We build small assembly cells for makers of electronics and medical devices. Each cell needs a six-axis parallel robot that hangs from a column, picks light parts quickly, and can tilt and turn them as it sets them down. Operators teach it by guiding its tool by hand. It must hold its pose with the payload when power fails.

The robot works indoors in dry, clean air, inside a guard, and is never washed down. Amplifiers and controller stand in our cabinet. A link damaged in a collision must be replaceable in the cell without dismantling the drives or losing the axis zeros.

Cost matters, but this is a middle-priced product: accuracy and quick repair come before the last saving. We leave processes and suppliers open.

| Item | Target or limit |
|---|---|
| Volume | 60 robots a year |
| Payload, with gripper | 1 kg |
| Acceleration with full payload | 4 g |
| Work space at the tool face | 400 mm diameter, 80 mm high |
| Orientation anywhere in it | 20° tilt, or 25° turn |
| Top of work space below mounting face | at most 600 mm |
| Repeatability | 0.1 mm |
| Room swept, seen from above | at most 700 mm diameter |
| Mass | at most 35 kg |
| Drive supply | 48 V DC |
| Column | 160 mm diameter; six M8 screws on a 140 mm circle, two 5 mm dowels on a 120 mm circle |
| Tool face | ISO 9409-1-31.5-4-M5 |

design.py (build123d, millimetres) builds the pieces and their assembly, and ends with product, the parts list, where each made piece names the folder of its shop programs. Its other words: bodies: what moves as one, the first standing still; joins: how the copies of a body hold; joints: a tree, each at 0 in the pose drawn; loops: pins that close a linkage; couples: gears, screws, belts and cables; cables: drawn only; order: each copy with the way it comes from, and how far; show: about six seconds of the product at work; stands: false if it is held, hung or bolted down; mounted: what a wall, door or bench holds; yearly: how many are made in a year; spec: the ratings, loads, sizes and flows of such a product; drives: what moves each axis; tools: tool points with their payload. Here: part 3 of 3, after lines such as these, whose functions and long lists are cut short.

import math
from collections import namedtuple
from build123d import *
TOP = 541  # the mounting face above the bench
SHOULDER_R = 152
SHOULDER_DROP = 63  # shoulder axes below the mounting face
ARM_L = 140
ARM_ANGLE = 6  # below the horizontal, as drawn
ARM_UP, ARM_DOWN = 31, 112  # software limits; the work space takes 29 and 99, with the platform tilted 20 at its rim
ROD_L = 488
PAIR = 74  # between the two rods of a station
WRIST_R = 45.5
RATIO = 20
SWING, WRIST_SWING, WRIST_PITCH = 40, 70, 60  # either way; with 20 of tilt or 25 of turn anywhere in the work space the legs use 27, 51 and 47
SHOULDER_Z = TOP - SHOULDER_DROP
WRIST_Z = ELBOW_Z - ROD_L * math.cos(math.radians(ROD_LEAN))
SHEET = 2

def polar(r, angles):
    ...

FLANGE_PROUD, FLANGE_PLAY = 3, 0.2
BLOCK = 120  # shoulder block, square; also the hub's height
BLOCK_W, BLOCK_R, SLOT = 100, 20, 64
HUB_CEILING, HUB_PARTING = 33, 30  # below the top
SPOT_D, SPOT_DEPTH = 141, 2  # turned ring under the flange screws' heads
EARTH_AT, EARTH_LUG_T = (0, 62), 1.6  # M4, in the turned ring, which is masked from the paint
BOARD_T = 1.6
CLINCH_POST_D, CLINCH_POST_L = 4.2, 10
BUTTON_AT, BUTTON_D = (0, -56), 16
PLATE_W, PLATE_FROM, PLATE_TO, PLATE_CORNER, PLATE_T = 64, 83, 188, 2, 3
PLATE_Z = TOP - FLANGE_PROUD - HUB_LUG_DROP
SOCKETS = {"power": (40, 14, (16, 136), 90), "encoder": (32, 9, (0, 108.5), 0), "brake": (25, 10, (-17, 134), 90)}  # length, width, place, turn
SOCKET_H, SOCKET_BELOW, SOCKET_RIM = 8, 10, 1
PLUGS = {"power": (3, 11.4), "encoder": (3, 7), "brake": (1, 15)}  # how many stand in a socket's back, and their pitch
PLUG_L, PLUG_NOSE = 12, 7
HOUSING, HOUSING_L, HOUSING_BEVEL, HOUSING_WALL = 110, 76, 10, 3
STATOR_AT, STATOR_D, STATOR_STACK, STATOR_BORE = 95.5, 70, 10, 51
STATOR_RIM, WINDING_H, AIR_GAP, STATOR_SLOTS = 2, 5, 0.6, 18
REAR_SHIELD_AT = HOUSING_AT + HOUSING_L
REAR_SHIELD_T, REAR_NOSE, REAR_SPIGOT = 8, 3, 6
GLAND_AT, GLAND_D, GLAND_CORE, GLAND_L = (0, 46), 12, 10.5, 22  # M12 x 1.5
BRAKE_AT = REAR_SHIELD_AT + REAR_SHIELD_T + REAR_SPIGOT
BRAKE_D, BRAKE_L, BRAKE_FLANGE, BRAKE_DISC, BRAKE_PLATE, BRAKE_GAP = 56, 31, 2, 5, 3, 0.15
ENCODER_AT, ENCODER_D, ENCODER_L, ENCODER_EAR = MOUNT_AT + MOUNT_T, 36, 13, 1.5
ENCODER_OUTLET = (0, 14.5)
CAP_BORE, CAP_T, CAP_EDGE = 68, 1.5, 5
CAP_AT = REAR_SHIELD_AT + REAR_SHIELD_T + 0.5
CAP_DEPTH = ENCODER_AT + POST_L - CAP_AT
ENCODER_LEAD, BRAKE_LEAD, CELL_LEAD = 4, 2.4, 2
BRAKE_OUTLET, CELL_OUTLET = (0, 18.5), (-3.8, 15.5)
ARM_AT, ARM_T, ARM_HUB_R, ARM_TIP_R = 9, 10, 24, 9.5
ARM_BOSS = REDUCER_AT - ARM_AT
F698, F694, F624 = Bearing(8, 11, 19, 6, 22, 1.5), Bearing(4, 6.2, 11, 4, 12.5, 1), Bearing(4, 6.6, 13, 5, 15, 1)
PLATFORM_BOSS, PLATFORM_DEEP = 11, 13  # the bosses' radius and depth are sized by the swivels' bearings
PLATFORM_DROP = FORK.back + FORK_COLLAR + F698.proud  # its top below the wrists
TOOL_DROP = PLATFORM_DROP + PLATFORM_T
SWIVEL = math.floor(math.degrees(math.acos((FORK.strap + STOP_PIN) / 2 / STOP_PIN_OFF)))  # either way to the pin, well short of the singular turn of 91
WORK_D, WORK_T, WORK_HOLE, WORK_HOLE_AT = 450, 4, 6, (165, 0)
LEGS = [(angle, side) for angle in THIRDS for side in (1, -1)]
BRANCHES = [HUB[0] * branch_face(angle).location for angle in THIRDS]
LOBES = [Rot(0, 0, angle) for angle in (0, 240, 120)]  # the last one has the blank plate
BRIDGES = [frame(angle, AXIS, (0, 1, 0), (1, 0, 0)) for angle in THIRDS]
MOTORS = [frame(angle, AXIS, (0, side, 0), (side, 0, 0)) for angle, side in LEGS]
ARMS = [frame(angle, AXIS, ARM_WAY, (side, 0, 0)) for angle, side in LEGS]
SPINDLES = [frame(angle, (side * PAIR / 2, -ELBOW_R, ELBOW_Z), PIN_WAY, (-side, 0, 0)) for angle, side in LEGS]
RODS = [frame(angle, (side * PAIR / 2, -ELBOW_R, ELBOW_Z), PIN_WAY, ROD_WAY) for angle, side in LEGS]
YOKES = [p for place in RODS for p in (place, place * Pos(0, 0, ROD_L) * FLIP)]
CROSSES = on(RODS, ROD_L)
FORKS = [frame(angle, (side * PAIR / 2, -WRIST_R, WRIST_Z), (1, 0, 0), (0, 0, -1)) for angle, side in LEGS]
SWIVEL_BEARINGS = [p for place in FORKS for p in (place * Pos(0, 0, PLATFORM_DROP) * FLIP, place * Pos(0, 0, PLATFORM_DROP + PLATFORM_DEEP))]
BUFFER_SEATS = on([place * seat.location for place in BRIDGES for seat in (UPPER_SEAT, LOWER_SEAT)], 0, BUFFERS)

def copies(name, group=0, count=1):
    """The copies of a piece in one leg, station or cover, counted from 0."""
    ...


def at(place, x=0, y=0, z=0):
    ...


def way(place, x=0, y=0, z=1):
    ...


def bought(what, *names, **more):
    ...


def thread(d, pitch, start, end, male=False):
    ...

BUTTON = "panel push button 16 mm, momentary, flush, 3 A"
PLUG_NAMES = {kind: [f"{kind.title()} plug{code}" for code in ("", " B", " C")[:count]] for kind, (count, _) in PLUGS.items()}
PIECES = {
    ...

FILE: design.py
    **{name: {"bought": f"latching cable plug, code {code}, {ways}", "material": "PA6", "finish": "black plastic", "grams": grams}
       for kind, ways, grams in (("power", "4 crimp contacts at 5.7 pitch, 60 V 23 A", 4.5), ("encoder", "6 crimp contacts at 1.5 pitch, 50 V 1 A", 1.5)) for code, name in zip("ABC", PLUG_NAMES[kind])},
    **bought("latching cable plug, 8 crimp contacts at 3 pitch, 60 V 8 A", "Brake plug", material="PA6", finish="black plastic", grams=2.5),
    **bought(BUTTON, "Release button", material="stainless steel 304", finish="stainless steel", grams=16, threads=[thread(BUTTON_D, 1, (0, 0, 0), (0, 0, -15), True)]),
    **bought(BUTTON, "Button nut", material="nickel brass", finish="nickel", grams=2.4, threads=[thread(BUTTON_D, 1, (0, 0, -SHEET), (0, 0, -SHEET - 3))]),
    **bought("bare ring terminal 2.5 mm2, M4", "Earth lug", material="copper, tinned", finish="tin", grams=1.2),
}

BODIES = {"frame": ["Hub-1"], "platform": ["Platform-1", *copies("Swivel bearing outer", 0, 12), *copies("Stop pin", 0, 6)], "work": ["Work plate-1"]}
JOINS, JOINTS, LOOPS, COUPLES, DRIVES = [], [], [], [], []


def join(kind, base, *others):
    JOINS.extend([other, base, kind] for other in others)


def put(names, direction=None, travel=30):
    return {"put": names, "from": direction, "travel": travel} if direction else {"put": names}


def group(name, *steps):
    return {"group": name, "steps": list(steps)}


def upper_arm(leg):
    return copies("Upper arm" if leg % 2 else "Upper arm right", leg // 2)


for leg, (angle, side) in enumerate(LEGS):
    n = leg + 1

    def c(name, count=1):
        return copies(name, leg, count)

    def hinge(name, base, moves, place, axis, **more):
        JOINTS.append({"name": f"{name} {n}", "type": "hinge", "on": base, "moves": moves, "at": place, "axis": axis, **more})

    tangent, pin = way(BRIDGES[leg // 2]), way(RODS[leg], 1, 0, 0)
    BODIES[f"arm {n}"] = upper_arm(leg) + c("Reducer output") + c("Arm dowel") + c("Arm screw", 4) + c("Elbow bearing outer", 2)
    BODIES[f"rotor {n}"] = (c("Rotor shaft") + c("Rotor hub") + c("Magnet ring") + c("Rotor bearing inner", 2) + c("Key") + c("Reducer input") + c("Reducer clamp screw")
                            + c("Brake disc") + c("Encoder hub") + c("Centre bolt"))
    BODIES[f"spindle {n}"] = (c("Elbow spindle") + c("Elbow bearing inner", 2) + c("Elbow spacer") + c("Spindle screw")
                              + c("Elbow pivot", 2) + c("Elbow pivot shim") + c("Yoke bearing inner", 4)[:2])
    BODIES[f"rod {n}"] = c("Rod tube") + c("Rod yoke", 2) + c("Yoke bearing outer", 4)
    BODIES[f"cross {n}"] = c("Cross") + c("Wrist pivot", 4) + c("Wrist pivot shim", 2) + c("Yoke bearing inner", 4)[2:] + c("Fork bearing inner", 2)
    BODIES[f"fork {n}"] = c("Swivel fork") + c("Fork bearing outer", 2) + c("Swivel bearing inner", 2) + c("Swivel spacer") + c("Fork screw")

    hinge("shoulder", "frame", f"arm {n}", at(MOTORS[leg], z=SLOT / 2), tangent, range=[-ARM_UP - ARM_ANGLE, ARM_DOWN - ARM_ANGLE])
    hinge("rotor", "frame", f"rotor {n}", at(MOTORS[leg], z=STATOR_AT), tangent)
    hinge("elbow", f"arm {n}", f"spindle {n}", at(ARMS[leg], ARM_L, 0, ARM_AT + ARM_BOSS / 2), tangent)
    hinge("swing", f"spindle {n}", f"rod {n}", at(RODS[leg]), pin, range=[-SWING, SWING])
    hinge("wrist", f"rod {n}", f"cross {n}", at(CROSSES[leg]), pin, range=[-WRIST_SWING, WRIST_SWING])
    hinge("pitch", f"cross {n}", f"fork {n}", at(CROSSES[leg]), tangent, range=[-WRIST_PITCH, WRIST_PITCH])
    if leg == 0:
        hinge("swivel", f"fork {n}", "platform", at(FORKS[leg], z=PLATFORM_DROP + PLATFORM_DEEP / 2), [0, 0, 1], range=[-SWIVEL, SWIVEL])
    else:  # a swivel like the first one, listed as a loop at each of its two bearings
        LOOPS += [{"between": [f"fork {n}", "platform"], "at": at(place, z=F698.proud - F698.width / 2), "axis": [0, 0, 1]} for place in SWIVEL_BEARINGS[2 * leg:2 * leg + 2]]
    COUPLES.append({"follows": f"rotor {n}", "drive": f"shoulder {n}", "ratio": RATIO, "between": c("Reducer input") + c("Reducer output"), "unit": True})
    # 0.75 N m rated and 2.1 peak, through 20:1 at 90%, give 13.5 and 38; the amplifiers limit them to 11 and 34. 3000 rpm is 900 degrees a second.
    # With 1 kg at 4 g a drive gives 25 N m at most, 11 of them for its own rotor. The brake holds 20 N m against 1.3.
    # A rod then carries 172 N at most, with the platform tilted 20: 360 on an F698 at the elbow and 470 at the swivel, of their static 910,
    # 86 on an F694, of 350, and 123 of thrust on an F624, of 490.
    # The rod's lever about the shoulder shrinks from 128 to 78 in the level work space and to 61 tilted, so the torque limit follows the pose:
    # each amplifier gives 250 N times the lever, over what its rotor and arm take to speed up. A blocked move then puts 520 and 750 on the F698s.
    # No pose with a lever under 55 is accepted, so even the full 34 N m gives only 620 N in a rod that buckles at 1100
    DRIVES.append({"joint": f"shoulder {n}", "by": c("Stator") + c("Magnet ring"), "rated": 11, "peak": 34, "speed": 900, "brake": True})

    join("press", *c("Side plate"), *c("Side dowel", 2))
    join("press", *c("Motor housing"), *c("Front shield"))
    join("glue", *c("Motor housing"), *c("Stator"))
    join("press", *c("Rotor shaft"), *c("Rotor hub"), *c("Rotor bearing inner", 2), *c("Key"))
    join("clamp", *c("Rotor shaft"), *c("Reducer input"))
    join("glue", *c("Rotor hub"), *c("Magnet ring"))
    join("snap", *c("Rear cap"), *c("Grommet"))
    join("glue", *upper_arm(leg), *c("Elbow bearing outer", 2))
    join("glue", *c("Rod tube"), *c("Rod yoke", 2))
    for end, yoke in enumerate(c("Rod yoke", 2)):
        join("glue", yoke, *copies("Yoke bearing outer", 2 * leg + end, 2))
    join("glue", *c("Swivel fork"), *c("Fork bearing outer", 2))
    join("glue", "Platform-1", *c("Swivel bearing outer", 2))
    join("press", "Platform-1", *c("Stop pin"))

JOINTS.append({"name": "work plate", "type": "slide", "on": "frame", "moves": "work", "at": [0, 0, 0], "axis": [0, -1, 0], "range": [0, WORK_D], "loose": True})
join("press", "Hub-1", *copies("Flange dowel", 0, 2), *copies("Station dowel", 0, 6))
join("press", "Floor plate-1", *copies("Board post", 0, 4))
PLATES = ["Socket plate-1", "Socket plate-2", "Blank plate-1"]
for k, plate in enumerate(PLATES):
    join("press", plate, *copies("Cover nut", k, 2))
    join("snap", plate, *[f"{kind.title()} socket-{k + 1}" for kind in SOCKETS if k < 2])
    for kind, names in PLUG_NAMES.items() if k < 2 else ():
        join("snap", f"{kind.title()} socket-{k + 1}", *[f"{name}-{k + 1}" for name in names])

# ---------------------------------------------------------------- order of assembly
ABOVE, BELOW = [0, 0, 1], [0, 0, -1]


def bearing(name, k, which):
    return [copies(f"{name} bearing {ring}", k, 2)[which] for ring in ("outer", "inner")]


def clevis_steps(piece, name, k, place):
    """A yoke or fork with a bearing bonded into each ear."""
    return group(f"{name.lower()} {k + 1}", put(copies(piece, k)), *[put(bearing(name, k, which), way(place, sign, 0, 0), 8) for which, sign in enumerate((1, -1))])


def pivot_steps(name, k, place, side):
    """The land's screw, then the shim from the side and its screw, along the place's x axis."""
    shimmed, landed = copies(name, k, 2)
    return [put([landed], way(place, -1, 0, 0), 13), put(copies(f"{name} shim", k), side, 12), put([shimmed], way(place, 1, 0, 0), 13)]


def side_steps(leg):
    def c(name, count=1):
        return copies(name, leg, count)

    out, inward = way(MOTORS[leg]), way(MOTORS[leg], z=-1)
    return [
        group(f"arm {leg + 1}", put(upper_arm(leg)), put(bearing("Elbow", leg, 0), out, 8), put(c("Elbow spindle"), out, 24),
              put(c("Elbow spacer"), inward, 17), put(bearing("Elbow", leg, 1), inward, 8), put(c("Spindle screw"), inward, 10)),
        group(f"side {leg + 1}", put(c("Side plate")), put(c("Side dowel", 2), inward, 10),
              put([name for part in ("case", "lip seal", "output bearing", "output", "input", "clamp screw") for name in c(f"Reducer {part}")], out, 35), put(c("Reducer screw", 8), out, 40),
              put(c("Arm dowel"), inward, 15), put([f"@arm {leg + 1}"], inward, 12), put(c("Arm screw", 4), inward, 25)),
        put([f"@side {leg + 1}"], out, 45), put(c("Side screw", 4), out, 30)]


def motor_steps(leg):
    """The motor is built with its leads and run on the bench, bolted on as one, and then its shaft is clamped."""
    def c(name, count=1):
        return copies(name, leg, count)

    out, inward = way(MOTORS[leg]), way(MOTORS[leg], z=-1)
    return [
        group(f"motor {leg + 1}", put(c("Motor housing")), put(c("Front shield"), out, 52), put(c("Stator") + c("Stator windings"), out, 40), put(c("Wave washer"), out, 50),
              group(f"rotor {leg + 1}", put(c("Rotor hub")), put(c("Magnet ring"), out, 18), put(c("Rotor shaft"), out, 50), put(bearing("Rotor", leg, 0), inward, 30),
                    put(bearing("Rotor", leg, 1), out, 65), put(c("Key"), ABOVE, 5)),
              put([f"@rotor {leg + 1}"], out, 68), put(c("Rear shield"), out, 68), put(c("Shield screw", 4), out, 20), put(c("Cable gland"), out, 12), put(c("Cap seal"), out, 10),
              put(c("Brake body") + c("Brake armature") + c("Brake disc"), out, 50), put(c("Encoder mount"), out, 20), put(c("Brake screw", 3), out, 50),
              put(c("Encoder body") + c("Encoder hub"), out, 12), put(c("Encoder screw", 2), out, 18), put(c("Centre bolt"), out, 14), put(c("Cap post", 2), out, 20),
              group(f"cap {leg + 1}", put(c("Rear cap")), put(c("Grommet"), out, 6)), put([f"@cap {leg + 1}"], out, 68), put(c("Cap screw", 2), out, 10),
              put(c("Terminal board"), ABOVE, 10), put(c("Motor earth screw", 2), ABOVE, 12), put(c("Terminal box"), ABOVE, 10), put(c("Box screw", 2), ABOVE, 24)),
        put([f"@motor {leg + 1}"], out, 32), put(c("Tie bolt", 4), out, 105)]

def rod_steps(leg):
    """Rod, cross and fork are pinned together aside, where a driver reaches all four screws, and hung on the spindle."""
    down, up, upper, lower = way(RODS[leg]), way(RODS[leg], z=-1), 2 * leg, 2 * leg + 1
    return [
        group(f"rod {leg + 1}", put(copies("Rod tube", leg)), clevis_steps("Rod yoke", "Yoke", upper, YOKES[upper]), put([f"@yoke {upper + 1}"], up, 18),
              clevis_steps("Rod yoke", "Yoke", lower, YOKES[lower]), put([f"@yoke {lower + 1}"], down, 18),
              put(copies("Cross", leg), down, 15), *pivot_steps("Wrist pivot", upper, CROSSES[leg], down),
              clevis_steps("Swivel fork", "Fork", leg, FORKS[leg]), put([f"@fork {leg + 1}"], BELOW, 18), *pivot_steps("Wrist pivot", lower, CROSSES[leg] * Rot(0, 0, 90), way(CROSSES[leg], -1, 0, -1))),
        put([f"@rod {leg + 1}"], down, 16), *pivot_steps("Elbow pivot", leg, SPINDLES[leg], up)]


# Each lead is plugged at its free end before the covers go on; cables have no step here
ORDER = [put(["Hub-1"]), put(copies("Flange dowel", 0, 2), ABOVE), put(["Mounting flange-1"], ABOVE), put(copies("Flange screw", 0, 6), BELOW, 110),
         put(["Earth lug-1"], BELOW, 100), put(["Earth screw-1"], BELOW, 100)]
for k, branch in enumerate(BRANCHES):
    ORDER += [group(f"station {k + 1}", put(copies("Bridge", k)), *[put(list(unit), way(BUFFER_SEATS[4 * k + n]), 40) for n, unit in enumerate(zip(copies("Buffer stud", k, 4), copies("Buffer pad", k, 4)))],
                    *side_steps(2 * k), *side_steps(2 * k + 1), *motor_steps(2 * k), *motor_steps(2 * k + 1)),
              put(copies("Station dowel", k, 2), way(branch), 10), put([f"@station {k + 1}"], way(branch), 40), put(copies("Station screw", k, 2), way(branch), 125)]
ORDER += [group("floor", put(["Floor plate-1"]), put(copies("Board post", 0, 4), BELOW, 12), put(["Release button-1"], BELOW, 36), put(["Button nut-1"], ABOVE, 36),
                put(["Brake board-1"], ABOVE, 10), put(copies("Board screw", 0, 4), ABOVE, 12)),
          put(["@floor"], BELOW, 40), put(copies("Floor screw", 0, 3), BELOW, 14)]
for k, plate in enumerate(PLATES):
    ORDER += [group(f"plate {k + 1}", put([plate]), put(copies("Cover nut", k, 2), BELOW, 5), *[put([f"{kind.title()} socket-{k + 1}"], ABOVE, 14) for kind in SOCKETS if k < 2]),
              put([f"@plate {k + 1}"], ABOVE, 20), put(copies("Plate screw", k, 2), ABOVE, 14),
              *[put(copies(name, k), BELOW, 10) for names in PLUG_NAMES.values() if k < 2 for name in names], put(copies("Cover post", k, 2), BELOW, 12),
              put(copies("Cover", k), way(LOBES[k], 0, 1, 0), 170), put(copies("Cover screw", k, 2), ABOVE, 12), put(copies("Cover floor screw", k, 2), BELOW, 12)]
ORDER += [step for leg in range(6) for step in rod_steps(leg)]
ORDER += [group("platform", put(["Platform-1"]), put(copies("Stop pin", 0, 6), ABOVE, 9), *[put(bearing("Swivel", leg, 0), ABOVE, 8) for leg in range(6)]), put(["@platform"], BELOW, 22),
          put(copies("Swivel spacer", 0, 6), BELOW, 12), *[put(bearing("Swivel", leg, 1), BELOW, 8) for leg in range(6)], put(copies("Fork screw", 0, 6), BELOW, 10)]
ORDER += [put(["Work plate-1"], [0, -1, 0], 300)]


# ---------------------------------------------------------------- cables
def cable(d, colour, points):
    """A cable along straight runs through the points, bent at a little over three diameters."""
    points, through = [Vector(*p) for p in points], []
    runs = [(b - a).normalized() for a, b in zip(points, points[1:])]
    through.append((points[0], runs[0]))
    for corner, before, after in zip(points[1:], runs, runs[1:]):
        reach = 3.2 * d * math.tan(math.radians(before.get_angle(after)) / 2)
        through += [stop for stop in ((corner - before * reach, before), (corner + after * reach, after)) if (stop[0] - through[-1][0]).length > 0.5]
    through += [(points[-1], runs[-1])] * ((points[-1] - through[-1][0]).length > 0.5)
    return {"d": d, "finish": colour, "through": [["frame", [round(v, 2) for v in p], [round(v, 3) for v in t]] for p, t in through]}


def inside(lobe_angle, *points):
    """Points under a cover: across it, outward from the centre, and below the mounting face."""
    return [at(Rot(0, 0, lobe_angle), x, y, TOP - drop) for x, y, drop in points]


def rising(kind, along, drop):
    """The run up into a plug in a socket's back, as inside() takes it."""
    (x, y), turn = SOCKETS[kind][2:]
    (dx, dy), = polar(along, [turn])
    return (x + dx, y + dy, drop), (x + dx, y + dy, TOP - PLATE_Z - PLATE_T + SOCKET_BELOW + PLUG_L)


def landing(leg, along, drop):
    """The run down into two of the four ways of an axis' plug on the brake board."""
    x, y = AXIS_PLUGS[leg]
    x, y = (x, y + along) if abs(x) > SIDEWAYS else (x + along, y)
    return inside(0, (x, y, drop), (x, y, BOARD_DROP))


BOARD_DROP = BLOCK + FLANGE_PROUD + SHEET - CLINCH_POST_L - BOARD_T
AXIS_PLUGS = [(20, -26), (-20, -26), (20, 26), (39, -12), (-39, -12), (-20, 26)]  # on the brake board: each axis' brake coil and backup lead
FEED_PLUGS, BUTTON_PLUG = [(0, 26), (39, 10)], (0, -26)
SIDEWAYS = 30  # plugs further out lie along the board's short edges

# 48 V rail: six amplifiers in the cabinet, 6 A rated and 18 A peak each -> power sockets and plugs (23 A a contact) -> motor cables (4 x 1 mm2) -> terminal boards -> stator leads.
# A motor cable belongs to its motor: its contacts are crimped and clicked into the plug after it has passed the gland.
# 24 V rail, 2.3 A: each amplifier's brake output -> brake sockets and plugs -> brake board -> brake leads, 0.38 A each. The release button feeds all six from the 24 V auxiliary line, through a 3 A fuse and diodes.
# 5 V rail, 0.6 A: each amplifier's encoder input -> encoder sockets and plugs -> encoder cables.
# 3.6 V rail, 0.2 mA: the brake board's AA lithium cell -> resistor and diode -> six backup leads -> encoders. It keeps the turn counts while the robot is off or unplugged.
# No drive runs against the others: a trip of any amplifier stops all six, the controller watches the passive joints' angles, and it jogs one axis with 5 N m only.
# Plugs and sockets are coded, and the controller knows each encoder by its number. Should all that fail, 34 N m turn a fork on to its stop pin with 7 N m:
# 490 MPa in the hardened pin, and 370 N on an F624.
# The robot runs inside a guard. On the emergency stop or the guard switch the amplifiers brake the arms, in 4 degrees from full speed; then the cabinet's safety relay cuts the 48 V
# and opens each brake line behind its amplifier. A 33 V suppressor across each coil lets the brake close in some 10 ms.
# Each motor housing is earthed by its cable's fourth core, through the terminal board's pads and their toothed screws; the hub from the first brake plug, and the floor plate by its toothed screws.
CABLES = []
for leg, (angle, side) in enumerate(LEGS):
    motor, home = MOTORS[leg], (angle - 120 * side) % 360
    plate, shift = (home, side) if home != 120 else (0 if side > 0 else 240, 0)
    gland, cap, floor = REAR_SHIELD_AT + REAR_SHIELD_T + GLAND_L, CAP_AT + CAP_DEPTH + CAP_T, HOUSING / 2

    def local(*points):
        return [at(motor, *p) for p in points]

    def crossing(x, drop):
        """Through the hub, for the two motors under the blank plate."""
        return inside(home, (side * x, 30, drop)) + inside(plate, (-side * x, 30, drop)) if plate != home else []

    level = 70 - 8 * shift  # the three motor cables of a socket run at different depths
    CABLES.append(cable(6, "black rubber", local((0, floor, 92), (0, GLAND_AT[1], 104), (0, GLAND_AT[1], gland + 20))
                        + inside(home, (side * 16, 212.5, SHOULDER_DROP - GLAND_AT[1]), (side * 11, 184, SHOULDER_DROP - GLAND_AT[1]), (side * 11, 184, level))
                        + crossing(15, level) + inside(plate, (15, 85, level)) * (not shift) + inside(plate, *rising("power", PLUGS["power"][1] * ((shift + 1) / 2 if shift else -1), level))))
    CABLES.append(cable(3, "black rubber", local((-4.6, 29.5, STATOR_AT + STATOR_STACK + WINDING_H), (-4.6, 29.5, 120.3), (-4.6, 43, 120.3), (-4.6, 59.5, 102), (-4.6, 59.5, 97))))
    CABLES.append(cable(ENCODER_LEAD, "dark green rubber", local((*ENCODER_OUTLET, ENCODER_AT + ENCODER_L), (*ENCODER_OUTLET, cap + 16), (0, -46, cap + 16))
                        + inside(home, (side * 16, 190, SHOULDER_DROP + 46), (side * 6, 150, 88))
                        + crossing(4, 88) + inside(plate, *rising("encoder", PLUGS["encoder"][1] * shift, 88))))
    CABLES.append(cable(BRAKE_LEAD, "dark grey rubber", local((0, BRAKE_D / 2, BRAKE_AT + 18), (0, BRAKE_D / 2 + 3, BRAKE_AT + 24), (0, BRAKE_D / 2 + 3, ENCODER_AT + 1), (*BRAKE_OUTLET, ENCODER_AT + ENCODER_L + 1),
                                                 (*BRAKE_OUTLET, cap + 20), (0, -52, cap + 20))
                        + inside(home, (side * 20, 190, SHOULDER_DROP + 52), (side * 12, 168, 108), (side * 14, 110, 96), (side * 14, 66, 96)) + landing(leg, -2.5, 96)))
    CABLES.append(cable(CELL_LEAD, "blue rubber", local((*CELL_OUTLET, ENCODER_AT + ENCODER_L), (*CELL_OUTLET, cap + 20), (CELL_OUTLET[0], -55, cap + 20))
                        + inside(home, (side * 20, 190, SHOULDER_DROP + 55), (side * 15, 168, 110), (side * 17, 110, 96), (side * 17, 66, 93)) + landing(leg, 2.5, 93)))
for k, plate in enumerate((0, 240)):
    CABLES.append(cable(4, "dark grey rubber", inside(plate, *rising("brake", -2, 55)[::-1], (-17, 60, 55)) + inside(0, (*FEED_PLUGS[k], 55), (*FEED_PLUGS[k], BOARD_DROP))))
for tab, pin in ((-4, -1.25), (4, 1.25)):
    CABLES.append(cable(1.6, "red rubber", inside(0, (tab, BUTTON_AT[1], BLOCK + FLANGE_PROUD + SHEET - 33), (tab, BUTTON_AT[1], 82), (pin, BUTTON_PLUG[1], 82), (pin, BUTTON_PLUG[1], BOARD_DROP))))
EARTH_DROP = FLANGE_PROUD + HUB_CEILING - SPOT_DEPTH + 2.2
CABLES.append(cable(2.6, "yellow rubber", inside(0, (0, EARTH_AT[1] - 14, EARTH_DROP), (0, 30, EARTH_DROP), (0, 30, 60), (-10, 100, 62), *rising("brake", 4.5, 62))))


# ---------------------------------------------------------------- show
def reach(x, y, lift, turn=0, tilt=0, seconds=0.5):
    """A move of all six shoulders that brings the platform to that place, turned about z and tilted about x at its tool point."""
    platform, move = Pos(x, y, WRIST_Z - TOOL_DROP + lift) * Rot(tilt, 0, 0) * Rot(0, 0, turn) * Pos(0, 0, TOOL_DROP), {}
    for leg, (angle, side) in enumerate(LEGS):
        wrist = (Rot(0, 0, -angle) * platform * Rot(0, 0, angle) * Pos(side * PAIR / 2, -WRIST_R, 0)).position - Vector(side * PAIR / 2, -SHOULDER_R, SHOULDER_Z)
        cosine = (wrist.length ** 2 + ARM_L ** 2 - ROD_L ** 2) / (2 * ARM_L * math.hypot(wrist.Y, wrist.Z))
        move[f"shoulder {leg + 1}"] = round(math.degrees(math.atan2(-wrist.Z, -wrist.Y) - math.acos(cosine)) - ARM_ANGLE, 2)
    return {"move": move, "seconds": seconds}


SHOW = [reach(0, 0, 35), reach(0, 100, 28, seconds=0.4), reach(0, 195, 20, seconds=0.4), reach(0, 195, 0, seconds=0.3), reach(0, 195, 20, seconds=0.3), reach(0, 60, 35, seconds=0.4),
        reach(-60, -35, 30, seconds=0.4), reach(-130, -75, 20, seconds=0.3), reach(-130, -75, 0, seconds=0.3), reach(-130, -75, 20, seconds=0.3), reach(0, -30, 32, seconds=0.4),
        reach(120, -50, 20, seconds=0.4), reach(120, -50, 0, 20, seconds=0.4), reach(40, 0, 28, -20), reach(0, 0, 35, 0, 20), reach(0, 0, 35, 0, -20), reach(0, 0, 0)]

product = {
    "name": "Six-axis parallel-link robot",
    "yearly": 60,
    "pieces": PIECES,
    "bodies": BODIES,
    "joins": JOINS,
    "joints": JOINTS,
    "loops": LOOPS,
    "couples": COUPLES,
    "drives": DRIVES,
    "tools": [{"on": "Platform-1", "at": [0, 0, WRIST_Z - TOOL_DROP], "payload_kg": 1}],
    "cables": CABLES,
    "order": ORDER,
    "show": SHOW,
    "stands": False,
    "mounted": ["Mounting flange-1"],
    # The work space is 400 across and 80 high, from the tool face as drawn downward, with 20 of tilt about the tool point or 25 of turn anywhere in it.
    # A level platform reaches 10 further at either end. On the centre line it travels 235, from 65 above: there the controller keeps the rods
    # off the side plates, and their levers over 55.
    # The work plate lies at its top, where the arms are nearly up: the user sets it lower by the height of gripper and work.
    "spec": {"grams": 33000, "volts": 48, "mates": [["Mounting flange-1", "PCD 140"], ["Platform-1", "PCD 31.5"]]},
}
